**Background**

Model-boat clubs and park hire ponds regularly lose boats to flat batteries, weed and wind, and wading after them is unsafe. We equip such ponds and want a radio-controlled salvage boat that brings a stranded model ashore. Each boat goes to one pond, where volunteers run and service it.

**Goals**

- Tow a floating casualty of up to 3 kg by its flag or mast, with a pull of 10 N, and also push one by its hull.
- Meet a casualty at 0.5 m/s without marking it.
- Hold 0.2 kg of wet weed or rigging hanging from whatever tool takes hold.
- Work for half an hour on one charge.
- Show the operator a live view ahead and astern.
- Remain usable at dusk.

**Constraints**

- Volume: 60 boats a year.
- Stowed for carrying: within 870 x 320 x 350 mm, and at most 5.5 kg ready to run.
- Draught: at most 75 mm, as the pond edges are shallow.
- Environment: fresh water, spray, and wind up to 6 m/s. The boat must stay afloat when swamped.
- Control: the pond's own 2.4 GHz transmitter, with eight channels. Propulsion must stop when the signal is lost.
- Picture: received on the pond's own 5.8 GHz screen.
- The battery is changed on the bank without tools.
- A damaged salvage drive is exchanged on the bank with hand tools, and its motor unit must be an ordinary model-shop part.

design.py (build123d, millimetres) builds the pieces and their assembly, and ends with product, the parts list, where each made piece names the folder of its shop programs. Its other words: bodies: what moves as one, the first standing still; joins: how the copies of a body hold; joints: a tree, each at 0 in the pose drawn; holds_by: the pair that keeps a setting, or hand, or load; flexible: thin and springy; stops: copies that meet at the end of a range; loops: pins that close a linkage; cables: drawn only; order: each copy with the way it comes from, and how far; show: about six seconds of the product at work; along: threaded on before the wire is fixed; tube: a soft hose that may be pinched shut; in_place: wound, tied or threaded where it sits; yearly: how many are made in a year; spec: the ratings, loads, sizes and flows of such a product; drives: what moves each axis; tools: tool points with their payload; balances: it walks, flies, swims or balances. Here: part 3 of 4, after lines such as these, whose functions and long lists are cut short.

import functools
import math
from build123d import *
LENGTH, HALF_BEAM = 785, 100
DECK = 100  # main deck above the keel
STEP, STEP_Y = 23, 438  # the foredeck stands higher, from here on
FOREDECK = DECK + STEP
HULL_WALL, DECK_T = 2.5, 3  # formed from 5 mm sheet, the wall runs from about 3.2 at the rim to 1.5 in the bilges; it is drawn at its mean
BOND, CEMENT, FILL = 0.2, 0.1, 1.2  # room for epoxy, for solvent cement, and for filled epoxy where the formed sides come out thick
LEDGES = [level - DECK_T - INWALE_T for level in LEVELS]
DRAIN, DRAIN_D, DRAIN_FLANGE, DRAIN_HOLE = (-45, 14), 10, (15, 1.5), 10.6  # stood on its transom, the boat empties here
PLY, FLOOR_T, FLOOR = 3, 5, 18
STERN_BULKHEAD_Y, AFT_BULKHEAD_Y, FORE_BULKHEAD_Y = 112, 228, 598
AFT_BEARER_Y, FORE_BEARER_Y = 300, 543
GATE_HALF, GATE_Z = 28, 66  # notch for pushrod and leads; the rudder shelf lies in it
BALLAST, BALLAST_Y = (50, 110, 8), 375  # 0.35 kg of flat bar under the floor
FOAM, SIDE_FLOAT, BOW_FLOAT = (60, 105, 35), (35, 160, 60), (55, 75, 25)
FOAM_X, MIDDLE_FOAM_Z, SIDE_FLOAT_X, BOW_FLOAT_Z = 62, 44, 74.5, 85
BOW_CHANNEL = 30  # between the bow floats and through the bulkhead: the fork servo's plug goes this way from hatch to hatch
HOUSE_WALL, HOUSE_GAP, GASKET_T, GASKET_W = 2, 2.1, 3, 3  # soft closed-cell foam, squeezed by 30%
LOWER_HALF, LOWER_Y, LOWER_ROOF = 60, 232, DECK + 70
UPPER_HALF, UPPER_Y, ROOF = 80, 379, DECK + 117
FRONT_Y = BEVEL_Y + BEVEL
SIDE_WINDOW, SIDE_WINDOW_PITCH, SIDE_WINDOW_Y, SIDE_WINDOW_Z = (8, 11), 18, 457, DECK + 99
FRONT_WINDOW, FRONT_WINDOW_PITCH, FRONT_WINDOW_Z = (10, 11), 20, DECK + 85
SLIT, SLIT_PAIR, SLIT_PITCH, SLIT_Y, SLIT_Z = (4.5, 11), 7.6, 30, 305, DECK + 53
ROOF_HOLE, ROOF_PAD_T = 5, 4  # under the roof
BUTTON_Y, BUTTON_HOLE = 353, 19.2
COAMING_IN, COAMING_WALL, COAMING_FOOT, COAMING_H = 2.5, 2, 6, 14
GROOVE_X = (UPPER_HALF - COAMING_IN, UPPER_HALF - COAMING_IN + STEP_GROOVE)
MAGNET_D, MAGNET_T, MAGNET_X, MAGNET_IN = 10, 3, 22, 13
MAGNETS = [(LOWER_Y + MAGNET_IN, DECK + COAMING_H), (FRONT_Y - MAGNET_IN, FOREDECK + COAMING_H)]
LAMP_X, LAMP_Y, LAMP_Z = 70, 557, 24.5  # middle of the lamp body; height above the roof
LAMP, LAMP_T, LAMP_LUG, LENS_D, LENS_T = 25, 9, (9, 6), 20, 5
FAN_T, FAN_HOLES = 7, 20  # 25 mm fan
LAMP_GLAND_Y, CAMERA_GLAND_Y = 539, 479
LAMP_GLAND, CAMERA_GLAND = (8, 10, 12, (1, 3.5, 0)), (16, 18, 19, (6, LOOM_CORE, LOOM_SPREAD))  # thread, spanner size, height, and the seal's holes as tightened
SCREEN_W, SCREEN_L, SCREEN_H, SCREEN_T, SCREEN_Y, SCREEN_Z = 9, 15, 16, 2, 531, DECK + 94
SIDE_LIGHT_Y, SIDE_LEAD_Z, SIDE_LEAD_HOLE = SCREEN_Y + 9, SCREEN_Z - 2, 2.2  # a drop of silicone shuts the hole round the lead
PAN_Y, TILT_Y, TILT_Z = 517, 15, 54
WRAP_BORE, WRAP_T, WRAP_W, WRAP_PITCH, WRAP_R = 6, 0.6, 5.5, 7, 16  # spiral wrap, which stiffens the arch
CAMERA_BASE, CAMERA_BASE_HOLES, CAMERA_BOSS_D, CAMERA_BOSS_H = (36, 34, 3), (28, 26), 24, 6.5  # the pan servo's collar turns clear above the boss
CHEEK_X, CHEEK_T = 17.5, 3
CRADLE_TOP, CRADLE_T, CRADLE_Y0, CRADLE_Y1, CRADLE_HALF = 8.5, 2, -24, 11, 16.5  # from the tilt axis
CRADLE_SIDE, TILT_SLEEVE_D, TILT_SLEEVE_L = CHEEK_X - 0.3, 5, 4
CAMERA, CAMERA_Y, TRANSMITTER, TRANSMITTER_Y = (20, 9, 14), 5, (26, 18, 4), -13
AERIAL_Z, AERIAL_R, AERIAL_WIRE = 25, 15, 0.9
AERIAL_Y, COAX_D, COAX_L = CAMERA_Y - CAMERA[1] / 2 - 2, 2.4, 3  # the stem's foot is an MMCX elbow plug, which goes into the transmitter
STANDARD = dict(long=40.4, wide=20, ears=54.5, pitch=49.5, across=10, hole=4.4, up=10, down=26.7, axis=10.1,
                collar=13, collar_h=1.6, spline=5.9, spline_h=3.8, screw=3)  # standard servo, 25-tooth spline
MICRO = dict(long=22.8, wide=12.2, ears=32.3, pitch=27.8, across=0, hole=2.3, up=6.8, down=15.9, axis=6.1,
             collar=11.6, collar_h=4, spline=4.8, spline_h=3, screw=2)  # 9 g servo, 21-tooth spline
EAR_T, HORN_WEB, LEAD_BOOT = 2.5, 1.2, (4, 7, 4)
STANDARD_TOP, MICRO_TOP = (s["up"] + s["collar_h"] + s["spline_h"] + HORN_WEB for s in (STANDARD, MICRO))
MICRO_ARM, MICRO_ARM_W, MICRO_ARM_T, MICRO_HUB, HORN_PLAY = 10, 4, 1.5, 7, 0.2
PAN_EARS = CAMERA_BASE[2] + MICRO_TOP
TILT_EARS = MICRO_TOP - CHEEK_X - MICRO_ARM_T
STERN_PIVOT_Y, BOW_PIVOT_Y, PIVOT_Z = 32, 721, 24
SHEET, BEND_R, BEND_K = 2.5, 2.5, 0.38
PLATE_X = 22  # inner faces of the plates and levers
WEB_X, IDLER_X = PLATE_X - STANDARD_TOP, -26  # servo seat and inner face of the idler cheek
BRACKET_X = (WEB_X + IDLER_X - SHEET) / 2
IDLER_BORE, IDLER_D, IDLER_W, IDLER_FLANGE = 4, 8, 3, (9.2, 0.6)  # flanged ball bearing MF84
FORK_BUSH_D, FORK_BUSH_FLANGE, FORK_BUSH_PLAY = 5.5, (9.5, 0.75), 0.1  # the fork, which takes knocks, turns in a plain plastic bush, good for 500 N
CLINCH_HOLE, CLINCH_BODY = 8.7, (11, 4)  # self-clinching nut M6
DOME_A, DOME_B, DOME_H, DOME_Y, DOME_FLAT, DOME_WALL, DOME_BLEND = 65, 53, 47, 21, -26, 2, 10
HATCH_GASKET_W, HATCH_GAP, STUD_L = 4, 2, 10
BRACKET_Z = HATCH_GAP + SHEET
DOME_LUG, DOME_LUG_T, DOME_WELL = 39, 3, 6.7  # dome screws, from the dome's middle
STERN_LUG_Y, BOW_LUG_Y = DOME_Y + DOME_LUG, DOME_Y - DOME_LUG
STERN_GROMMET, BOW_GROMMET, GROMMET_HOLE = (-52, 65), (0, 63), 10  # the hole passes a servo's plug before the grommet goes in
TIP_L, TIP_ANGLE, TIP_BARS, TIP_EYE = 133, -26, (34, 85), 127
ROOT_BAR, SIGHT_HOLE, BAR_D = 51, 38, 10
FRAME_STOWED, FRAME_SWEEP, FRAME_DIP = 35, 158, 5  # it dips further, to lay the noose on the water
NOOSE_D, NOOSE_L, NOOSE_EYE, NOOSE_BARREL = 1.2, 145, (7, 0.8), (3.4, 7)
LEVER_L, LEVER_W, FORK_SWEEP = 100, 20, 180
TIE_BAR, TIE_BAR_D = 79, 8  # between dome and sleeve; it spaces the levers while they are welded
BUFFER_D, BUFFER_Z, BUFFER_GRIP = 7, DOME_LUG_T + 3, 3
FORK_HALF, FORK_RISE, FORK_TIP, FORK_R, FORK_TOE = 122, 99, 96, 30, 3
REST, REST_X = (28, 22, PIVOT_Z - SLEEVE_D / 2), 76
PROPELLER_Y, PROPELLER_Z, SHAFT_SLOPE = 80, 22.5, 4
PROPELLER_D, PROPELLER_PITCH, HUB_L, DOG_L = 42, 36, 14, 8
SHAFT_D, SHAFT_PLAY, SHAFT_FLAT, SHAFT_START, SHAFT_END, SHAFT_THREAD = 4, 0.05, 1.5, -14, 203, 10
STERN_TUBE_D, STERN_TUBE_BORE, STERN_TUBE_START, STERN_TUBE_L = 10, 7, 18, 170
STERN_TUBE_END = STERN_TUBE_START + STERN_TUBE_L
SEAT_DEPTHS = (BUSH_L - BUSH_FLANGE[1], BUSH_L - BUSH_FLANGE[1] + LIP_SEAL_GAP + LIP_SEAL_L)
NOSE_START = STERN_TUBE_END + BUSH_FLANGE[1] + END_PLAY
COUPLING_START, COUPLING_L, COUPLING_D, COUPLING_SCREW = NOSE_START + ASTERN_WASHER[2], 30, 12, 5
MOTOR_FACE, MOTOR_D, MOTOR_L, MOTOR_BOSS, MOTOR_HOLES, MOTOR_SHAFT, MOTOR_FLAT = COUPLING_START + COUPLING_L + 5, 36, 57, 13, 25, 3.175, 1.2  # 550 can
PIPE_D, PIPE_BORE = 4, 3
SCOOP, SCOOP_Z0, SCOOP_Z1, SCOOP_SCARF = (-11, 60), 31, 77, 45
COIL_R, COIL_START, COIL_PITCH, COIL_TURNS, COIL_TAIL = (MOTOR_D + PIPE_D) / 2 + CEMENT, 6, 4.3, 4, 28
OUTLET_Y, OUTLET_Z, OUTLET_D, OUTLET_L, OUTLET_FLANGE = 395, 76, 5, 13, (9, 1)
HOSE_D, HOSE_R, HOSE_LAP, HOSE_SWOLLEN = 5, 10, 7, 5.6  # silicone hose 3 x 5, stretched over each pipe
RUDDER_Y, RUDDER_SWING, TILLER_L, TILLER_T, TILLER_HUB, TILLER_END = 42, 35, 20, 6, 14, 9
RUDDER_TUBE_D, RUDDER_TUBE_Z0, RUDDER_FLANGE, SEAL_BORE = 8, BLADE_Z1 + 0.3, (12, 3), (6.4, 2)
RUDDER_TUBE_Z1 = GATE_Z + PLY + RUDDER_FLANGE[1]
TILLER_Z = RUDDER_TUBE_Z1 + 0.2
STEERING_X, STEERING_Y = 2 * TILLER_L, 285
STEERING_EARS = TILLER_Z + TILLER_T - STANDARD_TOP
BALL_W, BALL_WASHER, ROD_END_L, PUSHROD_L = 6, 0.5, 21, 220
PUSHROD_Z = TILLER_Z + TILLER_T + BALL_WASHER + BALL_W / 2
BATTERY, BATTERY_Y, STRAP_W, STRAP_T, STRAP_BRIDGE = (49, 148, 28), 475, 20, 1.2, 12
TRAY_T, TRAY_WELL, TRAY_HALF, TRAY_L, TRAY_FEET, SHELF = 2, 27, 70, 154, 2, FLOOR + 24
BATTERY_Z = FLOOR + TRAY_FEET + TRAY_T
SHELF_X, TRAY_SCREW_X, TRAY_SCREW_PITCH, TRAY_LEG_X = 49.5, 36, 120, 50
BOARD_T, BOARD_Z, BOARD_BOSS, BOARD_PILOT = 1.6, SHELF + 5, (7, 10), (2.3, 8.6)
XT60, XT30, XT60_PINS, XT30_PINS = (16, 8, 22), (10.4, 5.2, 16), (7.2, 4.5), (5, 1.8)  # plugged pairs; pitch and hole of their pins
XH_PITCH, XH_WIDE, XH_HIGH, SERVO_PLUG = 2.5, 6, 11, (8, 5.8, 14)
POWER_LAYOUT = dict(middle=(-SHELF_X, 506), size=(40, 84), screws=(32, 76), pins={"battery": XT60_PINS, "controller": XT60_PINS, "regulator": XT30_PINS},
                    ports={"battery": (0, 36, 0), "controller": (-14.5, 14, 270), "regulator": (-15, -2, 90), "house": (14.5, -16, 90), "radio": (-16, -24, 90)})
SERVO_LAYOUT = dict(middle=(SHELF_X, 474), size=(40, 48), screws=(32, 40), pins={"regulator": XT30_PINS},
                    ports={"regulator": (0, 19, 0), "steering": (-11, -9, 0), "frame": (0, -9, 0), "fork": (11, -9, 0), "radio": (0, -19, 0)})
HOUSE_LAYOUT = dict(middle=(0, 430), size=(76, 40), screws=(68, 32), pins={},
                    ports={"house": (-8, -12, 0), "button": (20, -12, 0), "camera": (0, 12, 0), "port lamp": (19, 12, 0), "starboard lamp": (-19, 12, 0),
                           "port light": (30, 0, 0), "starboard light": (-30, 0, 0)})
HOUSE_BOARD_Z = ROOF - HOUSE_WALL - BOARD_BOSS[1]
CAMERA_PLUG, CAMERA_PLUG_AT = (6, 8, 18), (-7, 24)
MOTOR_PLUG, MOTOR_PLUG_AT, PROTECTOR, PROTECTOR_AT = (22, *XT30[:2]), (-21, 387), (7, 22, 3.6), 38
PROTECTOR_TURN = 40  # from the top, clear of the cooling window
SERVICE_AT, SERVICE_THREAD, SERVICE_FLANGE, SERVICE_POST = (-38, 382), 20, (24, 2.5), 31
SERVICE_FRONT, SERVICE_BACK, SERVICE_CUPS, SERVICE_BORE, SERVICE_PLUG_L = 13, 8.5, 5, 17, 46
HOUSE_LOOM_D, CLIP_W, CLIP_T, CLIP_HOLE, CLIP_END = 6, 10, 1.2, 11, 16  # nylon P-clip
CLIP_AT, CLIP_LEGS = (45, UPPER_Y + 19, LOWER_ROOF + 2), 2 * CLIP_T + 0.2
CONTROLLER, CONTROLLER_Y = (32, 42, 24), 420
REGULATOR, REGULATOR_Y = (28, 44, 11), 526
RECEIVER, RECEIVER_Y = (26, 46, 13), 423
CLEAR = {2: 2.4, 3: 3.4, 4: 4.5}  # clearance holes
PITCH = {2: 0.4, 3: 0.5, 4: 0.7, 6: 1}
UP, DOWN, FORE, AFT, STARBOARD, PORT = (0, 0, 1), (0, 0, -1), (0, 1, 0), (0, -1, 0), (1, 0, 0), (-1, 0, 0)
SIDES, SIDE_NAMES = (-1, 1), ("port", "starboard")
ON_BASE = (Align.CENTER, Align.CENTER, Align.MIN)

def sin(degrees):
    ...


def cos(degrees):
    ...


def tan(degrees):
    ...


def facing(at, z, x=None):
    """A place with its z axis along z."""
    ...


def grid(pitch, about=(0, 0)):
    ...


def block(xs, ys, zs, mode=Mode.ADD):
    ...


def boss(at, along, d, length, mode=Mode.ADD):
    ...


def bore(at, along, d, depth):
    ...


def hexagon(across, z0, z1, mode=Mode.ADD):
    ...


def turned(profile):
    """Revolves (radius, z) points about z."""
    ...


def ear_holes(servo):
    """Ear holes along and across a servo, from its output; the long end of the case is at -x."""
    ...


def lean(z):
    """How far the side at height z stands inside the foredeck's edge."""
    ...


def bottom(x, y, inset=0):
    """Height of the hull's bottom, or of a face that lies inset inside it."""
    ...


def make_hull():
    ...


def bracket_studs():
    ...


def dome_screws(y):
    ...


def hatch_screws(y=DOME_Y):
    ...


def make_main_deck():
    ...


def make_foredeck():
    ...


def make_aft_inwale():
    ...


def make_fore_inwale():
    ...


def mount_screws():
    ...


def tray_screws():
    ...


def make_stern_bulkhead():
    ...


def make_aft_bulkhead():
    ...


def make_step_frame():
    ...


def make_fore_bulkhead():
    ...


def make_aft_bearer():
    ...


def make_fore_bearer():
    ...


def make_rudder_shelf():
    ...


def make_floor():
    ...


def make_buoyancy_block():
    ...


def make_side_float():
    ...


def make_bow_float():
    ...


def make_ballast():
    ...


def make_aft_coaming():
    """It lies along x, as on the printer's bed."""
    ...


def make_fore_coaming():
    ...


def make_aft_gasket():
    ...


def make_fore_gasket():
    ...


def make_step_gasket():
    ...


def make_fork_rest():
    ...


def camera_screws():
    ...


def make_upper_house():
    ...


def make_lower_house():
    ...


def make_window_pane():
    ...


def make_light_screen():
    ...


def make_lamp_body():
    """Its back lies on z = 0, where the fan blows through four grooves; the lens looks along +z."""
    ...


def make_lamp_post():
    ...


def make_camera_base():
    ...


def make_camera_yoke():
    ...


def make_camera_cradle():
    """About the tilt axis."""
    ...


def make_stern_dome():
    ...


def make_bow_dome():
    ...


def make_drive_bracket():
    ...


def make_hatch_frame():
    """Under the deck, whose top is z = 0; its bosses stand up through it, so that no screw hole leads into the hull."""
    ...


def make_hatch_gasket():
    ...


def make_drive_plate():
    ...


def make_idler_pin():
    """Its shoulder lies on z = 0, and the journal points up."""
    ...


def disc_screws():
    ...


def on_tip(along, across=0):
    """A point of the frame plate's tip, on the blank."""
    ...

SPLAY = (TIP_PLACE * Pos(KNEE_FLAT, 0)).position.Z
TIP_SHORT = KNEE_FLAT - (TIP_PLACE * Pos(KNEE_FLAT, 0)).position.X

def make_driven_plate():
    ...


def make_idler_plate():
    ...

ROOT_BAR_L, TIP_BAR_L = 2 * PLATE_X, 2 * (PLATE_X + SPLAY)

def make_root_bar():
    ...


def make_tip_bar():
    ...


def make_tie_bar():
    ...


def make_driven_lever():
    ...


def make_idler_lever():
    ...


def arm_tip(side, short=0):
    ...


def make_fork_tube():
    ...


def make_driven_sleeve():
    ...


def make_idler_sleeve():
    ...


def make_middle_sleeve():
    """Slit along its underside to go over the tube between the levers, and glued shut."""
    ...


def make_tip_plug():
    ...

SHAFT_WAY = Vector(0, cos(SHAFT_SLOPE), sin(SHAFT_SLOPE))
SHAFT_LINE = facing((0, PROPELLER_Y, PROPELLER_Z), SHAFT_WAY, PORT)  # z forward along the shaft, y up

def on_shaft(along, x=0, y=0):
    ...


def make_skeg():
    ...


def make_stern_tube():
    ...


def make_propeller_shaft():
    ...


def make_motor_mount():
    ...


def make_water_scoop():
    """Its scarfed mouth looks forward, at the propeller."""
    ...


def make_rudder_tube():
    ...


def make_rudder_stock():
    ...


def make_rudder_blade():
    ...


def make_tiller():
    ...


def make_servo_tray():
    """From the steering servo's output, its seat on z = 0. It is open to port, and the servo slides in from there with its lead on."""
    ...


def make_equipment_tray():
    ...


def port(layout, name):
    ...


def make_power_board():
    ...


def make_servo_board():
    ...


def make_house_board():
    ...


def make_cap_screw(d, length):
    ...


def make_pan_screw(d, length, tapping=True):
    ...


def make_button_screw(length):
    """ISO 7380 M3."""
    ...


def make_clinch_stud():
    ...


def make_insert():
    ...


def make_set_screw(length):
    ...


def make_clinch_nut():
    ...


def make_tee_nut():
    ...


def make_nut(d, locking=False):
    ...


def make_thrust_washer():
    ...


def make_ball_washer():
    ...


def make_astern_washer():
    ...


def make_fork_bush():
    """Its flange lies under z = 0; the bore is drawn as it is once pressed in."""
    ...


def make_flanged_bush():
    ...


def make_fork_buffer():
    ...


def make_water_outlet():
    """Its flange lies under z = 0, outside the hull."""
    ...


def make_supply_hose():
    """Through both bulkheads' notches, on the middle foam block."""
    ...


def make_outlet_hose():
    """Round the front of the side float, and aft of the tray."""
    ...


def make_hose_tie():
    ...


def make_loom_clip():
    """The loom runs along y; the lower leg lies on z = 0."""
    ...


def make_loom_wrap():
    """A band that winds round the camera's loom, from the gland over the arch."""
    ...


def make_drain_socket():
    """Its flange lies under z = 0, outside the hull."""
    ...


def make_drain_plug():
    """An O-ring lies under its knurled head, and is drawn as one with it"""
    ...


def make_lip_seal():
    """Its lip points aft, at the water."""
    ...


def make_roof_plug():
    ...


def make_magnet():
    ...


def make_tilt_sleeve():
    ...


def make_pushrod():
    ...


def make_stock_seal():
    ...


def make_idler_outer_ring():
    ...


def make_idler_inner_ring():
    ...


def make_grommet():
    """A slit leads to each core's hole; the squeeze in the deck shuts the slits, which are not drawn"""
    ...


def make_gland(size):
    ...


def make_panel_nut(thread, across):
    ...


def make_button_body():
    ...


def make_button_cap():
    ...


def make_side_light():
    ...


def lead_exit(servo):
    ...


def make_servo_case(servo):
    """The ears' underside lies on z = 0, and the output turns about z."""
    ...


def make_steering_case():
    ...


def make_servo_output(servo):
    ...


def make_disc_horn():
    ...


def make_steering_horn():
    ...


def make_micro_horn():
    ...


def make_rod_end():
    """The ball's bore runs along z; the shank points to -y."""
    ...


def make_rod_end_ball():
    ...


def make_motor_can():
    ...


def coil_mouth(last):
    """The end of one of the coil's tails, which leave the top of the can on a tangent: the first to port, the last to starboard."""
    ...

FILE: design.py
def make_cooling_coil():
    with BuildPart() as coil:
        with BuildLine() as path:
            turns = Helix(COIL_PITCH, COIL_TURNS * COIL_PITCH, COIL_R, mode=Mode.PRIVATE)
            add(Pos(0, 0, -COIL_START - COIL_TURNS * COIL_PITCH) * Rot(0, 0, 90) * turns)
        with BuildSketch(Plane(path.line @ 0, z_dir=path.line % 0)):
            Circle(PIPE_D / 2)
            Circle(PIPE_BORE / 2, mode=Mode.SUBTRACT)
        sweep(path=path.wire(), is_frenet=True)
        for end in coil.faces().filter_by(GeomType.PLANE):
            extrude(end, COIL_TAIL)
    return coil.part


def make_motor_shaft():
    with BuildPart() as shaft:
        boss((0, 0, -7.4), UP, MOTOR_SHAFT, 22.4)
        block((-2, 2), (MOTOR_FLAT, 2), (6, 15), Mode.SUBTRACT)
    return shaft.part


def make_coupling():
    with BuildPart() as coupling:
        turned([(0, 0), (COUPLING_D / 2, 0), (COUPLING_D / 2, 11), (4.5, 12), (4.5, COUPLING_L - 12), (COUPLING_D / 2, COUPLING_L - 11), (COUPLING_D / 2, COUPLING_L), (0, COUPLING_L)])
        bore((0, 0, 0), UP, MOTOR_SHAFT + 0.02, 12.5)
        bore((0, 0, COUPLING_L), DOWN, MOTOR_SHAFT + 0.02, 10.5)
        for z in (COUPLING_SCREW, COUPLING_L - COUPLING_SCREW):
            bore((0, 0, z), FORE, 3, COUPLING_D)
    return coupling.part


def make_drive_dog():
    with BuildPart() as dog:
        Cylinder(4, DOG_L + 2.5, align=ON_BASE)
        for side in SIDES:
            block((-5, 5), (side * 1.2, side * 5), (0, 2.5), Mode.SUBTRACT)
        bore((0, 0, 0), UP, SHAFT_D + 0.02, 2 * DOG_L)
        bore((0, 0, 2.5 + DOG_L / 2), FORE, 3, 5)
    return dog.part


def make_propeller():
    sections = []
    for radius, chord, thick in ((3.5, 9, 2), (8, 13, 1.7), (13, 17, 1.3), (17.5, 14, 1), (19.8, 8, 0.8), (PROPELLER_D / 2 - 0.1, 2.5, 0.6)):
        pitch = math.degrees(math.atan(PROPELLER_PITCH / (2 * math.pi * radius)))
        section = Plane((radius, 0, -0.5), (0, cos(pitch), sin(pitch)), STARBOARD)
        sections.append(Wire([Edge.make_spline([section.from_local_coords(p) for p in ((side * chord / 2, 0), (0, side * thick / 2), (-side * chord / 2, 0))]) for side in SIDES]))
    with BuildPart() as screw:
        with PolarLocations(0, 3):
            add(Solid.make_loft(sections))
        Cylinder(4.75, HUB_L)
        Hole(SHAFT_D / 2 + 0.02)
        block((-5, 5), (-1.25, 1.25), (HUB_L / 2 - 2.6, HUB_L), Mode.SUBTRACT)  # for the dog
    return screw.part


def make_noose():
    """In the plane of the frame's tip, from the middle between the plates' holes; its crimped eyes lie on their inner faces."""
    (eye, thick), (barrel, long) = NOOSE_EYE, NOOSE_BARREL
    face = PLATE_X + SPLAY
    half = face - barrel / 2 + 0.2
    with BuildPart() as rope:
        with BuildLine() as bight:  # the rope lies in a flat U, and draws taut in tow
            neck = Line((eye + 1, -half), (NOOSE_L - half, -half))
            ThreePointArc(neck @ 1, (NOOSE_L, 0), (NOOSE_L - half, half))
            Line((NOOSE_L - half, half), (eye + 1, half))
        with BuildSketch(Plane((eye + 1, -half, 0), z_dir=STARBOARD)):
            Circle(NOOSE_D / 2)
        sweep(path=bight.wire())
        for side in SIDES:
            boss((0, side * face, 0), (0, -side, 0), eye, thick)
            block((0, eye + 1), (side * face, side * (face - thick)), (-1.4, 1.4))
            boss((eye, side * half, 0), STARBOARD, barrel, long)
            bore((0, side * face, 0), (0, -side, 0), 3.2, thick)
    return rope.part


def make_lamp_module():
    with BuildPart() as module:
        Cylinder(LENS_D / 2, LENS_T, align=ON_BASE)
        with Locations((0, 0, LENS_T)):
            Cone(3, LENS_D / 2 - 1, 3, align=(Align.CENTER, Align.CENTER, Align.MAX), mode=Mode.SUBTRACT)  # reflector
        with Locations((0, 0, LENS_T - 3)):
            Sphere(1.9)
    return module.part


def make_lamp_fan():
    with BuildPart() as fan:
        with BuildSketch():
            RectangleRounded(LAMP, LAMP, 2)
            Circle(LAMP / 2 - 1.2, mode=Mode.SUBTRACT)
            with Locations(*grid((FAN_HOLES, FAN_HOLES))):
                Circle(CLEAR[2] / 2, mode=Mode.SUBTRACT)
        extrude(amount=FAN_T)
        boss((0, 0, 0.5), UP, 11, FAN_T - 0.5)
        with Locations((0, 0, FAN_T - 0.5)):
            with PolarLocations(8.3, 3, 30):
                Box(7, 1.5, 1)
        with Locations((0, 0, 3)):
            with PolarLocations(7.7, 5):
                Box(5.6, 5, 0.6, rotation=(40, 0, 0))
    return fan.part

def make_camera():
    with BuildPart() as camera:
        Box(*CAMERA, align=ON_BASE)
        fillet(camera.edges().filter_by(Axis.Y), 1.5)
        front = (0, CAMERA[1] / 2, CAMERA[2] / 2)
        boss(front, FORE, 8, 4)
        boss(Vector(front) + (0, 3, 0), FORE, 11, 4)
        bore(Vector(front) + (0, 7, 0), AFT, 7, 1)
    return camera.part


def make_transmitter():
    with BuildPart() as unit:
        Box(*TRANSMITTER, align=ON_BASE)
        fillet(unit.edges().filter_by(Axis.Y), 1.2)
        bore((0, TRANSMITTER[1] / 2, TRANSMITTER[2] / 2), AFT, COAX_D, COAX_L)  # the aerial's socket
    return unit.part


def make_aerial_stem():
    with BuildPart() as stem:
        turned([(0, 0), (2, 0), (2, CAMERA[2] + 4), (1.2, CAMERA[2] + 5), (1.2, AERIAL_Z - 2), (0, AERIAL_Z - 2)])
        boss((0, 0, TRANSMITTER[2] / 2), AFT, COAX_D, AERIAL_Y - TRANSMITTER_Y - TRANSMITTER[1] / 2 + COAX_L)
    return stem.part


def make_aerial():
    """Three lobes, each a sector of a circle in a plane that leans at 45 degrees."""
    ways = [Vector(cos(a), sin(a) * cos(45), sin(a) * sin(45)) for a in range(0, 106, 21)]
    with BuildPart() as lobe:
        with BuildLine() as path:
            FilletPolyline(ways[0], *[way * (AERIAL_R + 1) for way in ways], ways[-1], radius=2)
        with BuildSketch(Plane.YZ.offset(1)):
            Circle(AERIAL_WIRE / 2)
        sweep(path=path.wire())
    with BuildPart() as clover:
        Cylinder(2, 4)
        with PolarLocations(0, 3, 20):
            add(lobe.part)
    return clover.part


def rounded_box(size, radius):
    with BuildPart() as unit:
        Box(*size, align=ON_BASE)
        fillet(unit.edges().filter_by(Axis.Z), radius)
    return unit.part


def make_battery():
    return rounded_box(BATTERY, 3)


def make_battery_strap():
    with BuildPart() as strap:
        with BuildSketch(Plane.XZ):
            for grow, mode in ((STRAP_T, Mode.ADD), (0, Mode.SUBTRACT)):  # round the battery, and under the tray's bridge
                for wide, high, z in ((BATTERY[0], BATTERY[2], BATTERY[2] / 2), (STRAP_BRIDGE, TRAY_T, -TRAY_T / 2)):
                    with Locations((0, z)):
                        Rectangle(wide + 2 * grow, high + 2 * grow, mode=mode)
        extrude(amount=STRAP_W / 2, both=True)
    return strap.part


def make_speed_controller():
    with BuildPart() as unit:
        add(rounded_box(CONTROLLER, 2))
        with Locations((0, 0, CONTROLLER[2])):
            with GridLocations(4, 0, 7, 1):
                Box(2, 2 * CONTROLLER[1], 12, mode=Mode.SUBTRACT)  # between the fins
    return unit.part


def make_regulator():
    return rounded_box(REGULATOR, 2)


RECEIVER_PLUG_Y, RECEIVER_PLUG_H, RECEIVER_PITCH = RECEIVER[1] / 2 - 6, 9, 2.7


def make_receiver():
    with BuildPart() as unit:
        add(rounded_box(RECEIVER, 2))
        with Locations((-RECEIVER_PITCH, RECEIVER_PLUG_Y, RECEIVER[2])):
            with GridLocations(RECEIVER_PITCH, 0, 7, 1):
                Box(2.4, 7.8, RECEIVER_PLUG_H, align=ON_BASE)  # keyed plugs in seven of its channels
        boss((8, 4 - RECEIVER[1] / 2, RECEIVER[2]), UP, 2.5, 80)  # aerial, in its tube
    return unit.part


def make_battery_connector():
    with BuildPart() as half:
        Box(XT60[0], XT60[1], XT60[2] / 2, align=ON_BASE)
        chamfer(half.edges().filter_by(Axis.Z).group_by(Axis.X)[0], 2.5)  # its key
    return half.part


def make_regulator_connector():
    with BuildPart() as pair:
        Box(*XT30, align=ON_BASE)
        chamfer(pair.edges().filter_by(Axis.Z).group_by(Axis.X)[0], 1.5)  # its key
    return pair.part


def make_motor_connector():
    return rounded_box(MOTOR_PLUG, 0.5)


def make_motor_protector():
    return rounded_box(PROTECTOR, 1)


def make_servo_connector():
    return rounded_box(SERVO_PLUG, 0.5)


def make_xh_connector(ways):
    return rounded_box(((ways + 1) * XH_PITCH, XH_WIDE, XH_HIGH), 0.5)


def make_camera_connector():
    return rounded_box(CAMERA_PLUG, 0.8)


def make_service_socket():
    """Its flange lies under z = 0; pins and solder cups are drawn as one with it"""
    with BuildPart() as socket:
        boss((0, 0, -SERVICE_BACK), UP, SERVICE_THREAD, SERVICE_BACK + SERVICE_FRONT)
        chamfer(socket.edges().sort_by(Axis.Z)[-1], 0.4)
        boss((0, 0, 0), DOWN, *SERVICE_FLANGE)
        boss((0, 0, 0), DOWN, 13, SERVICE_BACK + SERVICE_CUPS)
        bore((0, 0, 1), UP, SERVICE_BORE, SERVICE_FRONT)
    return socket.part


def make_service_nut():
    with BuildPart() as nut:
        hexagon(23, COAMING_WALL, COAMING_WALL + 2)
        Hole(SERVICE_THREAD / 2)
    return nut.part


def make_service_plug():
    """As it stands in its socket; the screwed ring and the cable clamp are drawn as one with it"""
    nose, screw, top = SERVICE_BORE / 2 - 0.15, SERVICE_THREAD / 2, SERVICE_PLUG_L
    with BuildPart() as plug:
        turned([(0, 1), (nose, 1), (nose, SERVICE_FRONT), (screw, SERVICE_FRONT), (screw, 4.5), (11.75, 4.5), (11.75, 16.5), (10.5, 16.5), (10.5, top - 11), (7, top - 8), (7, top), (0, top)])
        with Locations((0, 0, top - 3.5)):
            Box(21, 5, 5)
    return plug.part


# Places
STERN = Pos(0, STERN_PIVOT_Y, DECK)
BOW = Pos(0, BOW_PIVOT_Y, FOREDECK) * Rot(0, 0, 180)
DRIVES = (STERN, BOW)
HATCH_FRAMES = [STERN * Pos(0, DOME_Y), BOW * Pos(0, DOME_Y) * Rot(0, 0, 180)]
HATCH_SEATS = [drive * Pos(x, y, HATCH_GAP) for drive in DRIVES for x, y in hatch_screws()]
DOME_SEATS = [drive * Pos(x, y) for drive, lug in zip(DRIVES, (STERN_LUG_Y, BOW_LUG_Y)) for x, y in dome_screws(lug)]
STUDS = [drive * Pos(x, y, HATCH_GAP) for drive in DRIVES for x, y in bracket_studs()]
SALVAGE_SERVO = facing((WEB_X, 0, PIVOT_Z), STARBOARD, AFT)
IDLER = facing((-PLATE_X - SHEET, 0, PIVOT_Z), STARBOARD)
FRAME_ANGLE = FRAME_STOWED + FRAME_SWEEP
FRAME = STERN * facing((0, 0, PIVOT_Z), STARBOARD, (0, cos(FRAME_ANGLE), sin(FRAME_ANGLE)))  # x along the root, z along the pivot
LEVERS = BOW * facing((0, 0, PIVOT_Z), STARBOARD, FORE)
FORK = BOW * Pos(0, LEVER_L, PIVOT_Z)
BARS = [(Pos(ROOT_BAR, 0), ROOT_BAR_L), *[(Pos(-TIP_SHORT, 0) * Pos(*on_tip(at)), TIP_BAR_L) for at in TIP_BARS]]
NOOSE = FRAME * Pos(-TIP_SHORT, 0) * Pos(*on_tip(TIP_EYE)) * Rot(0, 0, TIP_ANGLE) * Rot(90, 0, 0)
FLIP = Rot(180, 0, 0)
NOOSE_EYES = [NOOSE * facing((0, side * (PLATE_X + SPLAY), 0), (0, side, 0)) for side in SIDES]
MOTOR = on_shaft(MOTOR_FACE) * Rot(0, 180, 0)
RUDDER = Pos(0, RUDDER_Y, 0)
STEERING_SERVO = facing((STEERING_X, STEERING_Y, STEERING_EARS), UP, FORE)
ROD_ENDS = [Pos(TILLER_L, STEERING_Y, PUSHROD_Z), Pos(TILLER_L, RUDDER_Y, PUSHROD_Z) * Rot(0, 0, 180)]
PAN = Pos(0, PAN_Y, ROOF)
TILT = PAN * Pos(0, TILT_Y, TILT_Z)
PAN_SERVO = PAN * facing((0, 0, PAN_EARS), DOWN, AFT)
TILT_SERVO = TILT * facing((TILT_EARS, 0, 0), PORT, FORE)
TILT_PIVOT = TILT * facing((CRADLE_SIDE, 0, 0), STARBOARD)
AERIAL = TILT * Pos(0, AERIAL_Y, CRADLE_TOP)
CAMERA_JUNCTION = PAN * Pos(-CHEEK_X - CHEEK_T - CAMERA_PLUG[0] / 2, *CAMERA_PLUG_AT)
LAMPS = [facing((side * LAMP_X, LAMP_Y - LAMP_T / 2, ROOF + LAMP_Z), FORE, PORT) for side in SIDES]
SCREENS = [Pos(side * (UPPER_HALF + SCREEN_W / 2), SCREEN_Y, SCREEN_Z) for side in SIDES]
SIDE_LIGHTS = [screen * Pos(0, SIDE_LIGHT_Y - SCREEN_Y, SCREEN_T) for screen in SCREENS]
BUTTON = Pos(0, BUTTON_Y, LOWER_ROOF)
BOARDS = {"power": (Pos(*POWER_LAYOUT["middle"], BOARD_Z), POWER_LAYOUT), "servo": (Pos(*SERVO_LAYOUT["middle"], BOARD_Z), SERVO_LAYOUT),
          "house": (Pos(*HOUSE_LAYOUT["middle"], HOUSE_BOARD_Z) * Rot(0, 180, 0), HOUSE_LAYOUT)}
SERVICE = Pos(*SERVICE_AT, DECK + COAMING_H - COAMING_WALL)
LOOM_CLIP = facing(CLIP_AT, DOWN, AFT)
OUTLET = facing((HALF_BEAM - lean(OUTLET_Z) + BOND, OUTLET_Y, OUTLET_Z), PORT, UP)
MOUTHS = [facing((*SCOOP, SCOOP_Z1), UP, PORT), MOTOR * coil_mouth(False), MOTOR * coil_mouth(True), OUTLET * Pos(0, 0, OUTLET_L)]
MOTOR_PROTECTOR = MOTOR * Rot(0, 0, -PROTECTOR_TURN) * facing((0, MOTOR_D / 2, -PROTECTOR_AT), (0, 1, 0), (1, 0, 0))
MOTOR_JUNCTION = Pos(*MOTOR_PLUG_AT, FLOOR)
DRAIN_SEAT = facing((*DRAIN, bottom(*DRAIN) - BOND), [*[bottom(DRAIN[0] - dx, DRAIN[1] - dy) - bottom(DRAIN[0] + dx, DRAIN[1] + dy) for dx, dy in ((0.5, 0), (0, 0.5))], 1])
PANES = [*[facing((side * (UPPER_HALF - HOUSE_WALL), SIDE_WINDOW_Y, SIDE_WINDOW_Z), (-side, 0, 0), FORE) for side in SIDES],
         facing((0, FRONT_Y - HOUSE_WALL, FRONT_WINDOW_Z), AFT, STARBOARD),
         *[facing((side * (LOWER_HALF - HOUSE_WALL), SLIT_Y, SLIT_Z), (-side, 0, 0), FORE) for side in SIDES]]


def across_hull(y):
    return facing((0, y + PLY, 0), AFT, STARBOARD)


def on_board(board, name):
    place, layout = BOARDS[board]
    return place * Pos(0, 0, BOARD_T) * port(layout, name)


if __name__ == "__main__":
    cap, pan_head, nut = functools.cache(make_cap_screw), functools.cache(make_pan_screw), functools.cache(make_nut)
    standard_case, standard_output = make_servo_case(STANDARD), make_servo_output(STANDARD)
    micro_case, micro_output, micro_horn = make_servo_case(MICRO), make_servo_output(MICRO), make_micro_horn()
    bracket, drive_plate, disc_horn, grommet = make_drive_bracket(), make_drive_plate(), make_disc_horn(), make_grommet()
    hatch_frame, hatch_gasket, insert, stud, button_head = make_hatch_frame(), make_hatch_gasket(), make_insert(), make_clinch_stud(), make_button_screw(8)
    idler_pin, clinch_nut = make_idler_pin(), make_clinch_nut()
    tip_bar, tip_plug, rest, foam, magnet, pane = make_tip_bar(), make_tip_plug(), make_fork_rest(), make_buoyancy_block(), make_magnet(), make_window_pane()
    buffer, bush, tie, bow_float = make_fork_buffer(), make_flanged_bush(), make_hose_tie(), make_bow_float()
    rod_end, ball, grub = make_rod_end(), make_rod_end_ball(), functools.cache(make_set_screw)
    lamp, post, module, fan, screen, led = make_lamp_body(), make_lamp_post(), make_lamp_module(), make_lamp_fan(), make_light_screen(), make_side_light()
    lamp_gland, lamp_gland_nut, xt60 = make_gland(LAMP_GLAND), make_panel_nut(LAMP_GLAND[0], 11), make_battery_connector()
    ball_washer, tee_nut, step_gasket, side_float = make_ball_washer(), make_tee_nut(), make_step_gasket(), make_side_float()
    xt30, servo_plug, xh = make_regulator_connector(), make_servo_connector(), functools.cache(make_xh_connector)
    assembly = Compound(children=[
        Location() * make_hull(),  # Hull-1
        Pos(0, 0, DECK - DECK_T) * make_main_deck(),  # Main deck-1
        Pos(0, 0, FOREDECK - DECK_T) * make_foredeck(),  # Foredeck-1
        Pos(0, 0, LEDGES[0]) * make_aft_inwale(),  # Aft inwale-1
        Pos(0, 0, LEDGES[1]) * make_fore_inwale(),  # Fore inwale-1
        across_hull(STERN_BULKHEAD_Y) * make_stern_bulkhead(),  # Stern bulkhead-1
        across_hull(AFT_BULKHEAD_Y) * make_aft_bulkhead(),  # Aft bulkhead-1
        across_hull(STEP_Y) * make_step_frame(),  # Step frame-1
        across_hull(FORE_BULKHEAD_Y) * make_fore_bulkhead(),  # Fore bulkhead-1
        across_hull(AFT_BEARER_Y) * make_aft_bearer(),  # Aft bearer-1
        across_hull(FORE_BEARER_Y) * make_fore_bearer(),  # Fore bearer-1
        Pos(0, 0, FLOOR - FLOOR_T) * make_floor(),  # Floor-1
        *[Pos(x, y, FLOOR - FLOOR_T) * tee_nut for x, y in mount_screws() + tray_screws()],  # Tee nut
        Pos(0, 0, GATE_Z) * make_rudder_shelf(),  # Rudder shelf-1
        Pos(0, BALLAST_Y, FLOOR - FLOOR_T - BALLAST[2]) * make_ballast(),  # Ballast-1
        *[Pos(side * FOAM_X, AFT_BULKHEAD_Y - FOAM[1] / 2, LEDGES[0] - FOAM[2]) * foam for side in SIDES],  # Buoyancy block
        Pos(0, AFT_BULKHEAD_Y - FOAM[1] / 2, MIDDLE_FOAM_Z) * foam,  # Buoyancy block
        Pos(0, FORE_BULKHEAD_Y + PLY + FOAM[0] / 2, BOW_FLOAT_Z - FOAM[2]) * Rot(0, 0, 90) * foam,  # Buoyancy block
        *[Pos(side * SIDE_FLOAT_X, AFT_BULKHEAD_Y + PLY + SIDE_FLOAT[1] / 2, LEDGES[0] - SIDE_FLOAT[2]) * side_float for side in SIDES],  # Side float
        *[Pos(side * (BOW_CHANNEL + BOW_FLOAT[0]) / 2, FORE_BULKHEAD_Y + PLY + BOW_FLOAT[1] / 2, BOW_FLOAT_Z) * bow_float for side in SIDES],  # Bow float
        DRAIN_SEAT * make_drain_socket(),  # Drain socket-1
        DRAIN_SEAT * Pos(0, 0, -DRAIN_FLANGE[1]) * make_drain_plug(),  # Drain plug-1
        Pos(0, 0, DECK) * Rot(0, 0, 90) * make_aft_coaming(),  # Aft coaming-1
        Pos(0, 0, FOREDECK) * make_fore_coaming(),  # Fore coaming-1
        Pos(0, 0, DECK) * make_aft_gasket(),  # Aft gasket-1
        Pos(0, 0, FOREDECK) * make_fore_gasket(),  # Fore gasket-1
        *[facing((side * (GROOVE_X[0] + GASKET_W / 2) - GASKET_W / 2, 0, 0), STARBOARD, FORE) * step_gasket for side in SIDES],  # Step gasket
        *[Pos(side * MAGNET_X, y, z - MAGNET_T) * magnet for y, z in MAGNETS for side in SIDES],  # Coaming magnet
        *[Pos(side * REST_X, BOW_PIVOT_Y - LEVER_L, FOREDECK) * rest for side in SIDES],  # Fork rest
        # Drive line
        Location() * make_skeg(),  # Skeg-1
        on_shaft(STERN_TUBE_START) * make_stern_tube(),  # Stern tube-1
        *[place * bush for place in (on_shaft(STERN_TUBE_START), on_shaft(STERN_TUBE_END) * FLIP)],  # Flanged bush
        on_shaft(STERN_TUBE_END - SEAT_DEPTHS[1]) * make_lip_seal(),  # Lip seal-1
        SHAFT_LINE * make_propeller_shaft(),  # Propeller shaft-1
        on_shaft(HUB_L / 2 + DOG_L) * make_thrust_washer(),  # Thrust washer-1
        on_shaft(NOSE_START) * make_astern_washer(),  # Astern washer-1
        on_shaft(HUB_L / 2 - 2.5) * make_drive_dog(),  # Drive dog-1
        on_shaft((HUB_L + DOG_L) / 2, y=SHAFT_FLAT + 3) * Rot(-90, 0, 0) * grub(3),  # Dog screw-1
        SHAFT_LINE * make_propeller(),  # Propeller-1
        on_shaft(-HUB_L / 2) * FLIP * nut(4, True),  # Propeller nut-1
        on_shaft(COUPLING_START) * make_coupling(),  # Coupling-1
        *[on_shaft(COUPLING_START + at, y=MOTOR_FLAT + 4) * Rot(-90, 0, 0) * grub(4) for at in (COUPLING_SCREW, COUPLING_L - COUPLING_SCREW)],  # Coupling screw
        MOTOR * make_motor_can(),  # Motor can-1
        MOTOR * make_motor_shaft(),  # Motor shaft-1
        MOTOR_PROTECTOR * make_motor_protector(),  # Motor protector-1
        MOTOR_JUNCTION * make_motor_connector(),  # Motor connector-1
        facing((0, mount_screws()[0][1], FLOOR), UP, FORE) * make_motor_mount(),  # Motor mount-1
        *[MOTOR * Pos(side * MOTOR_HOLES / 2, 0, SHEET) * cap(3, 6) for side in SIDES],  # Motor screw
        *[Pos(x, y, FLOOR + SHEET) * cap(3, 8) for x, y in mount_screws()],  # Mount screw
        # Cooling
        Pos(*SCOOP) * make_water_scoop(),  # Water scoop-1
        MOTOR * make_cooling_coil(),  # Cooling coil-1
        OUTLET * make_water_outlet(),  # Water outlet-1
        Location() * make_supply_hose(),  # Supply hose-1
        Location() * make_outlet_hose(),  # Outlet hose-1
        *[mouth * Pos(0, 0, -HOSE_LAP / 2) * tie for mouth in MOUTHS],  # Hose tie
        # Steering
        RUDDER * make_rudder_tube(),  # Rudder tube-1
        RUDDER * Pos(0, 0, RUDDER_TUBE_Z1 - SEAL_BORE[1] + 0.75) * make_stock_seal(),  # Stock seal-1
        RUDDER * make_rudder_stock(),  # Rudder stock-1
        RUDDER * make_rudder_blade(),  # Rudder blade-1
        RUDDER * Pos(0, 0, TILLER_Z) * make_tiller(),  # Tiller-1
        RUDDER * facing((-SHAFT_FLAT - 5, 0, TILLER_Z + TILLER_T / 2), PORT) * grub(5),  # Tiller screw-1
        Pos(STEERING_X, STEERING_Y, STEERING_EARS) * make_servo_tray(),  # Servo tray-1
        STEERING_SERVO * make_steering_case(),  # Steering servo case-1
        STEERING_SERVO * standard_output,  # Steering servo output-1
        STEERING_SERVO * Rot(0, 0, 90) * make_steering_horn(),  # Steering horn-1
        *[STEERING_SERVO * Pos(x, y, EAR_T) * pan_head(3.5, 9.5) for x, y in ear_holes(STANDARD)],  # Steering servo screw
        *[end * Pos(0, 0, -BALL_W / 2 - BALL_WASHER) * ball_washer for end in ROD_ENDS],  # Ball washer
        *[end * rod_end for end in ROD_ENDS],  # Rod end
        *[end * ball for end in ROD_ENDS],  # Rod end ball
        *[end * Pos(0, 0, BALL_W / 2) * cap(3, 10) for end in ROD_ENDS],  # Ball screw
        *[end * facing((0, -ROD_END_L, 0), AFT) * nut(3) for end in ROD_ENDS],  # Pushrod nut
        facing((TILLER_L, (STEERING_Y + RUDDER_Y + PUSHROD_L) / 2, PUSHROD_Z), FORE) * make_pushrod(),  # Pushrod-1
        # Supply and radio
        Location() * make_equipment_tray(),  # Equipment tray-1
        *[Pos(x, y, FLOOR + SHEET) * cap(3, 8) for x, y in tray_screws()],  # Tray screw
        Pos(0, BATTERY_Y, BATTERY_Z) * make_battery(),  # Battery-1
        Pos(0, BATTERY_Y, BATTERY_Z) * make_battery_strap(),  # Battery strap-1
        BOARDS["power"][0] * make_power_board(),  # Power board-1
        BOARDS["servo"][0] * make_servo_board(),  # Servo board-1
        BOARDS["house"][0] * make_house_board(),  # House board-1
        *[place * Pos(x, y, BOARD_T) * pan_head(2.9, 9.5) for place, layout in BOARDS.values() for x, y in grid(layout["screws"])],  # Board screw
        on_board("power", "battery") * xt60,  # Battery socket-1
        on_board("power", "battery") * Pos(0, 0, XT60[2] / 2) * xt60,  # Battery plug-1
        on_board("power", "controller") * xt60,  # Controller socket-1
        on_board("power", "controller") * Pos(0, 0, XT60[2] / 2) * xt60,  # Controller plug-1
        *[on_board(board, "regulator") * xt30 for board in ("power", "servo")],  # Regulator connector
        *[on_board(board, "radio") * xh(5) for board in ("power", "servo")],  # Radio connector
        *[on_board(board, "house") * xh(12) for board in ("power", "house")],  # House connector
        *[on_board("servo", name) * servo_plug for name in ("steering", "frame", "fork")],  # Servo connector
        on_board("house", "button") * xh(3),  # Button connector-1
        on_board("house", "camera") * xh(6),  # Loom connector-1
        *[on_board("house", name) * xh(4) for name in ("port lamp", "starboard lamp")],  # Lamp connector
        *[on_board("house", name) * xh(2) for name in ("port light", "starboard light")],  # Light connector
        SERVICE * make_service_socket(),  # Service socket-1
        SERVICE * make_service_nut(),  # Service nut-1
        SERVICE * make_service_plug(),  # Service plug-1
        LOOM_CLIP * make_loom_clip(),  # Loom clip-1
        LOOM_CLIP * Pos(CLIP_HOLE, 0, CLIP_LEGS) * pan_head(3.5, 9.5),  # Clip screw-1
        Pos(-SHELF_X, CONTROLLER_Y, SHELF) * make_speed_controller(),  # Speed controller-1
        Pos(SHELF_X, REGULATOR_Y, SHELF) * make_regulator(),  # Servo regulator-1
        Pos(SHELF_X, RECEIVER_Y, SHELF) * make_receiver(),  # Receiver-1
        # Salvage drives: the first at the stern, the second at the bow
        *[place * hatch_frame for place in HATCH_FRAMES],  # Hatch frame
        *[seat * insert for seat in HATCH_SEATS],  # Hatch insert
        *[seat * insert for seat in DOME_SEATS],  # Dome insert
        *[place * hatch_gasket for place in HATCH_FRAMES],  # Hatch gasket
        *[drive * Pos(0, 0, HATCH_GAP) * drive_plate for drive in DRIVES],  # Drive plate
        *[seat * Pos(0, 0, SHEET) * cap(3, 8) for seat in HATCH_SEATS],  # Hatch screw
        *[drive * Pos(*at) * grommet for drive, at in zip(DRIVES, (STERN_GROMMET, BOW_GROMMET))],  # Grommet
        *[drive * Pos(BRACKET_X, 0, BRACKET_Z) * bracket for drive in DRIVES],  # Drive bracket
        *[place * stud for place in STUDS],  # Clinch stud
        *[place * Pos(0, 0, 2 * SHEET) * nut(3, True) for place in STUDS],  # Bracket nut
        *[drive * SALVAGE_SERVO * standard_case for drive in DRIVES],  # Salvage servo case
        *[drive * SALVAGE_SERVO * standard_output for drive in DRIVES],  # Salvage servo output
        *[drive * SALVAGE_SERVO * Pos(x, y, EAR_T) * cap(4, 12) for drive in DRIVES for x, y in ear_holes(STANDARD)],  # Ear screw
        *[drive * SALVAGE_SERVO * Pos(x, y, -SHEET) * FLIP * nut(4, True) for drive in DRIVES for x, y in ear_holes(STANDARD)],  # Ear nut
        *[root * Pos(0, 0, WEB_X) * disc_horn for root in (FRAME, LEVERS)],  # Disc horn
        *[root * Pos(x, y, PLATE_X + SHEET) * cap(3, 6) for root in (FRAME, LEVERS) for x, y in disc_screws()],  # Disc screw
        *[servo * Pos(0, 0, STANDARD_TOP) * cap(3, 6) for servo in (STERN * SALVAGE_SERVO, BOW * SALVAGE_SERVO, STEERING_SERVO)],  # Spline screw
        STERN * IDLER * make_idler_outer_ring(),  # Idler outer ring-1
        STERN * IDLER * make_idler_inner_ring(),  # Idler inner ring-1
        BOW * IDLER * make_fork_bush(),  # Fork bush-1
        *[drive * IDLER * Pos(0, 0, -out) * idler_pin for drive, out in zip(DRIVES, (IDLER_FLANGE[1], FORK_BUSH_FLANGE[1] + FORK_BUSH_PLAY))],  # Idler pin
        *[drive * facing((IDLER_X - SHEET, 0, PIVOT_Z), PORT) * clinch_nut for drive in DRIVES],  # Clinch nut
        *[drive * facing((IDLER_X - SHEET - CLINCH_BODY[1], 0, PIVOT_Z), PORT) * nut(6) for drive in DRIVES],  # Idler nut
        STERN * make_stern_dome(),  # Stern dome-1
        BOW * make_bow_dome(),  # Bow dome-1
        *[seat * Pos(0, 0, DOME_LUG_T) * cap(3, 8) for seat in DOME_SEATS],  # Dome screw
        *[seat * Pos(0, 0, BUFFER_Z) * buffer for seat in DOME_SEATS[2:]],  # Fork buffer
        # Stern frame
        FRAME * Pos(0, 0, PLATE_X) * make_driven_plate(),  # Driven plate-1
        FRAME * Pos(0, 0, -PLATE_X - SHEET) * make_idler_plate(),  # Idler plate-1
        FRAME * BARS[0][0] * make_root_bar(),  # Root bar-1
        *[FRAME * place * tip_bar for place, _ in BARS[1:]],  # Tip bar
        *[FRAME * place * turn * Pos(0, 0, length / 2 + SHEET) * cap(4, 12) for turn in (Location(), FLIP) for place, length in BARS],  # Bar screw
        NOOSE * make_noose(),  # Noose-1

        *[eye * Pos(0, 0, SHEET) * button_head for eye in NOOSE_EYES],  # Noose screw
        *[eye * Pos(0, 0, -NOOSE_EYE[1]) * FLIP * nut(3, True) for eye in NOOSE_EYES],  # Noose nut
        # Bow fork
        LEVERS * Pos(0, 0, PLATE_X) * make_driven_lever(),  # Driven lever-1
        LEVERS * Pos(0, 0, -PLATE_X - SHEET) * make_idler_lever(),  # Idler lever-1
        LEVERS * Pos(TIE_BAR, 0) * make_tie_bar(),  # Tie bar-1
        *[LEVERS * Pos(TIE_BAR, 0) * turn * Pos(0, 0, PLATE_X + SHEET) * cap(4, 12) for turn in (Location(), FLIP)],  # Bar screw
        FORK * make_fork_tube(),  # Fork tube-1
        FORK * make_driven_sleeve(),  # Driven sleeve-1
        FORK * make_idler_sleeve(),  # Idler sleeve-1
        FORK * Rot(0, 90, 0) * make_middle_sleeve(),  # Middle sleeve-1
        *[FORK * arm_tip(side) * tip_plug for side in (1, -1)],  # Tip plug
        # Deckhouse
        Location() * make_upper_house(),  # Upper house-1
        Location() * make_lower_house(),  # Lower house-1
        *[place * pane for place in PANES],  # Window pane
        *[Pos(side * MAGNET_X, y, z) * magnet for y, z in MAGNETS for side in SIDES],  # House magnet
        BUTTON * make_button_body(),  # Button body-1
        BUTTON * make_button_cap(),  # Button cap-1
        BUTTON * make_panel_nut(19, 22),  # Button nut-1
        *[place * screen for place in SCREENS],  # Light screen
        SIDE_LIGHTS[0] * led,  # Port light-1
        SIDE_LIGHTS[1] * led,  # Starboard light-1
        *[place * lamp for place in LAMPS],  # Lamp body
        *[place * Pos(0, 0, LAMP_T - LENS_T) * module for place in LAMPS],  # Lamp module
        *[place * FLIP * fan for place in LAMPS],  # Lamp fan
        *[place * FLIP * Pos(x, y, FAN_T) * cap(2, 10) for place in LAMPS for x, y in grid((FAN_HOLES, FAN_HOLES))],  # Fan screw
        *[Pos(side * LAMP_X, LAMP_Y, ROOF) * post for side in SIDES],  # Lamp post
        *[Pos(side * LAMP_X, LAMP_Y, ROOF - HOUSE_WALL - ROOF_PAD_T) * FLIP * cap(3, 16) for side in SIDES],  # Lamp screw
        *[Pos(side * LAMP_X, LAMP_GLAND_Y, ROOF) * lamp_gland for side in SIDES],  # Lamp gland
        *[Pos(side * LAMP_X, LAMP_GLAND_Y, ROOF) * lamp_gland_nut for side in SIDES],  # Lamp gland nut
        Pos(0, CAMERA_GLAND_Y, ROOF) * make_gland(CAMERA_GLAND),  # Camera gland-1
        Pos(0, CAMERA_GLAND_Y, ROOF) * make_panel_nut(CAMERA_GLAND[0], 19),  # Camera gland nut-1
        Pos(0, PAN_Y, ROOF - HOUSE_WALL - ROOF_PAD_T) * make_roof_plug(),  # Roof plug-1
        # Camera unit: the first small servo pans, the second tilts
        PAN * make_camera_base(),  # Camera base-1
        *[Pos(x, y, ROOF + CAMERA_BASE[2]) * pan_head(2.9, 9.5) for x, y in camera_screws()],  # Base screw
        PAN * make_camera_yoke(),  # Camera yoke-1
        TILT * make_camera_cradle(),  # Camera cradle-1
        *[servo * micro_case for servo in (PAN_SERVO, TILT_SERVO)],  # Micro servo case
        *[servo * micro_output for servo in (PAN_SERVO, TILT_SERVO)],  # Micro servo output
        *[servo * Rot(0, 0, turn) * micro_horn for servo, turn in ((PAN_SERVO, -90), (TILT_SERVO, 90))],  # Micro horn
        PAN_SERVO * Pos(0, 0, MICRO_TOP + 1.2) * pan_head(2, 6, False),  # Micro horn screw
        TILT_SERVO * Pos(0, 0, MICRO_TOP + CHEEK_T - MICRO_ARM_T) * pan_head(2, 6, False),  # Micro horn screw
        *[PAN_SERVO * Pos(x, y, 0) * FLIP * pan_head(2.2, 8) for x, y in ear_holes(MICRO)],  # Micro ear screw
        *[TILT_SERVO * Pos(x, y, EAR_T) * pan_head(2.2, 8) for x, y in ear_holes(MICRO)],  # Micro ear screw
        TILT_PIVOT * insert,  # Tilt insert-1
        TILT_PIVOT * make_tilt_sleeve(),  # Tilt sleeve-1
        TILT_PIVOT * Pos(0, 0, TILT_SLEEVE_L) * button_head,  # Tilt screw-1
        TILT * Pos(0, CAMERA_Y, CRADLE_TOP) * make_camera(),  # Camera-1
        TILT * Pos(0, TRANSMITTER_Y, CRADLE_TOP) * make_transmitter(),  # Video transmitter-1
        AERIAL * make_aerial_stem(),  # Aerial stem-1
        AERIAL * Pos(0, 0, AERIAL_Z) * make_aerial(),  # Aerial-1
        CAMERA_JUNCTION * make_camera_connector(),  # Camera connector-1
        PAN * make_loom_wrap(),  # Loom wrap-1
    ])


def at(place, x=0, y=0, z=0):
    return [round(v, 3) for v in (place * Pos(x, y, z)).position]


def copies(name, first, last=None):
    return [f"{name}-{k}" for k in range(first, (last or first) + 1)]


def one(*names):
    return [f"{name}-1" for name in names]


def made(folder, material, finish):
    return {"folder": folder, "material": material, "finish": finish}


def unit(name, material, finish, grams, *threads):
    return {"bought": name, "material": material, "finish": finish, "grams": grams, **({"threads": list(threads)} if threads else {})}


def standard(name, finish="stainless steel"):
    return {"bought": name, "finish": finish, **({"material": "stainless steel 304"} if finish == "stainless steel" else {})}


def thread(d, start, end, male=False, pitch=None):
    return {"male": male, "d": d, "pitch": pitch or PITCH[d], "from": list(start), "to": list(end)}


def spline_thread(servo):
    top = servo["up"] + servo["collar_h"] + servo["spline_h"]
    return thread(servo["screw"], (0, 0, top), (0, 0, top - 5.5))


def panel_threads(d, pitch, length):
    return thread(d, (0, 0, 0), (0, 0, -length), True, pitch), thread(d, (0, 0, -HOUSE_WALL), (0, 0, -HOUSE_WALL - 3), False, pitch)


def put(names, way=UP, travel=130):
    return {"put": [names] if isinstance(names, str) else names, "from": [round(v, 4) for v in way], "travel": travel}


def group(name, first, *steps):
    return {"group": name, "steps": [{"put": [first] if isinstance(first, str) else first}, *steps]}


def lead(d, colours, *corners, spread=None, sealed=None, hangs=False, wrapped=()):
    """Cores of diameter d, one of each colour, side by side through corners; a corner is a point on the hull or (body, point).
    sealed: a run that passes a seal, and the side on which the seal has its first hole. hangs: between two bodies it hangs in a free loop.
    wrapped: the numbers of the corners that lie in spiral wrap."""
    corners = [c if isinstance(c[0], str) else ("hull", c) for c in corners]
    points = [Vector(*p) for _, p in corners]
    ways = [(b - a).normalized() for a, b in zip(points, points[1:])]
    turns = [(Axis((0, 0, 0), before.cross(after)), before.get_angle(after)) for before, after in zip(ways, ways[1:])]
    spread = spread or (0.51 * d / sin(180 / len(colours)) if len(colours) > 1 else 0)
    run, first = sealed or (0, Plane((0, 0, 0), z_dir=ways[0]).x_dir)
    for axis, turn in reversed(turns[:run]):
        first = Vector(first).rotate(axis, -turn)
    cores = []
    for k, colour in enumerate(colours):
        aside = first.rotate(Axis((0, 0, 0), ways[0]), 360 * k / len(colours)) * spread
        through = [(corners[0][0], points[0] + aside, ways[0])]
        for n, ((body, _), point, before, after, (axis, turn)) in enumerate(zip(corners[1:], points[1:], ways, ways[1:], turns), 1):
            cut = (WRAP_R if n in wrapped else 3.4 * d + spread) * tan(turn / 2)
            arc = [(body, point - before * cut + aside, before)]
            aside = aside.rotate(axis, turn)
            arc.append((body, point + after * cut + aside, after))
            through = through[:-1] + arc[1:] if hangs and body != through[-1][0] else through + arc
        through.append((corners[-1][0], points[-1] + aside, ways[-1]))
        cores.append({"d": d, "finish": colour, "through": [[body, [round(v, 2) for v in p], [round(v, 4) for v in way]] for body, p, way in through]})
    return cores


def channel(k, rise=16):
    """Down into the receiver's plug k."""
    plug = Pos(SHELF_X + (k - 4) * RECEIVER_PITCH, RECEIVER_Y + RECEIVER_PLUG_Y, SHELF + RECEIVER[2] + RECEIVER_PLUG_H)
    return at(plug, z=rise), at(plug)


def into(board, name, high, rise, x=0):
    """Into a plug that stands high on a board, from rise beyond it and x along it."""
    return at(on_board(board, name), x, z=high + rise), at(on_board(board, name), x, z=high)


def out_of(*plug):
    return reversed(into(*plug))


def out_of_servo(drive):
    """A salvage servo's lead turns down and runs back under its case, between the bracket's nuts."""
    x, y, _ = at(SALVAGE_SERVO, *lead_exit(STANDARD))
    return at(drive, x, y, PIVOT_Z), at(drive, x, y - 6.5, PIVOT_Z), at(drive, BRACKET_X, y - 6.5, 10.5), at(drive, BRACKET_X, 45, 10.5)


SALVAGE = "hobby servo standard 80 g, digital, waterproof, 270 deg, 3.9 N m at 6 V, 22 AWG lead"
STEERING = "hobby servo standard 55 g, waterproof, 1 N m at 6 V"
SMALL = "hobby servo micro 9 g, 270 deg, 0.15 N m at 6 V"
DRIVE_MOTOR = "brushed DC motor 550, slow wound, 12 V, 7500 rpm, 20 A at stall, with suppression capacitors"
BEARING = "flanged ball bearing MF84-2RS, 4 x 8 x 3, stainless"
PUSH_BUTTON = "panel push button 19 mm, latching, flush, 5 A, lit 12 V, IP67, with an O-ring under its bezel"
XT60_PAIR, DRAIN_UNIT = "XT60 connector pair, 60 A, board socket and cable plug", "model boat drain: flanged socket and knurled M6 plug with O-ring"
CLOVERLEAF = "cloverleaf aerial 5.8 GHz on a coaxial stem, with an MMCX elbow plug"
BALL_LINK = "stainless rod end M3, female, round shank, bore 3"
BIG_GLAND, SMALL_GLAND = "brass cable gland M16 x 1.5, short, IP68, with a six-hole seal", "brass cable gland M8 x 1, IP68"
SLEEVE, HOSE = "closed-cell EVA foam tube 32 x 12, cut to length", "silicone hose 3 x 5, cut to length"
SERVICE_SOCKET = "GX20 aviation connector, panel socket with its nut, 12 pins, 3 A, 500 matings"
GREY, DARK, SILVER, WHITE = "#8f939e paint", "#59606e paint", "#c9ccd3 paint", "#eeeef2 plastic"
RED, BLACK = ["red rubber"], ["black rubber"]
PAIR, SERVO_LEAD = RED + BLACK, RED + BLACK + ["orange rubber"]
LOOM = 2 * BLACK + RED + 2 * BLACK + ["orange rubber"]
AHEAD, ASTERN = SHAFT_WAY, -SHAFT_WAY
SHAFT_UP = Vector(0, -sin(SHAFT_SLOPE), cos(SHAFT_SLOPE))
CLIPPED = at(LOOM_CLIP, z=HOUSE_LOOM_D / 2 + CLIP_T)
TIP_WAYS = [(side * sin(FORK_TOE), -cos(FORK_TOE), 0) for side in SIDES]
SOCKETS = {"Power board-1": one("Battery socket", "Controller socket", "Regulator connector", "Radio connector", "House connector"),
           "Servo board-1": ["Regulator connector-2", "Radio connector-2", *copies("Servo connector", 1, 3)],
           "House board-1": ["House connector-2", *one("Button connector", "Loom connector"), *copies("Lamp connector", 1, 2), *copies("Light connector", 1, 2)]}


def hatch(k):
    """Steps that give a deck its hatch."""
    return [group(f"hatch frame {k}", f"Hatch frame-{k}", put([*copies("Hatch insert", 4 * k - 3, 4 * k), *copies("Dome insert", 2 * k - 1, 2 * k)], UP, 10)),
            put(f"@hatch frame {k}", DOWN, 20)]


def fit_drive(k, tool, out):
    """A salvage drive is built on the bench and goes on as one; out is the way that its servo's output points.
    The ear nuts are tightened last, when the idler pin has drawn the servo into line. The grommet goes round the lead once the plug is through the deck."""
    back, four = [-v for v in out], (4 * k - 3, 4 * k)
    return [
        group(f"bracket {k}", f"Drive bracket-{k}", put(f"Clinch nut-{k}", back, 10)),
        group(f"drive {k}", f"Drive plate-{k}", put(copies("Clinch stud", *four), DOWN, 15),
              put(f"@bracket {k}"), put(copies("Bracket nut", *four)),
              put([f"Salvage servo case-{k}", f"Salvage servo output-{k}"]),
              put(copies("Ear screw", *four), out, 30), put(copies("Ear nut", *four), back, 10),
              put(f"Disc horn-{k}", out, 20), put(tool),
              put([f"Spline screw-{k}", *copies("Disc screw", *four)], out, 20),
              put(f"Idler pin-{k}", back, 20), put(f"Idler nut-{k}", back, 20)),
        put(f"Hatch gasket-{k}"), put(f"@drive {k}"), put(copies("Hatch screw", *four)), put(f"Grommet-{k}", UP, 10)]
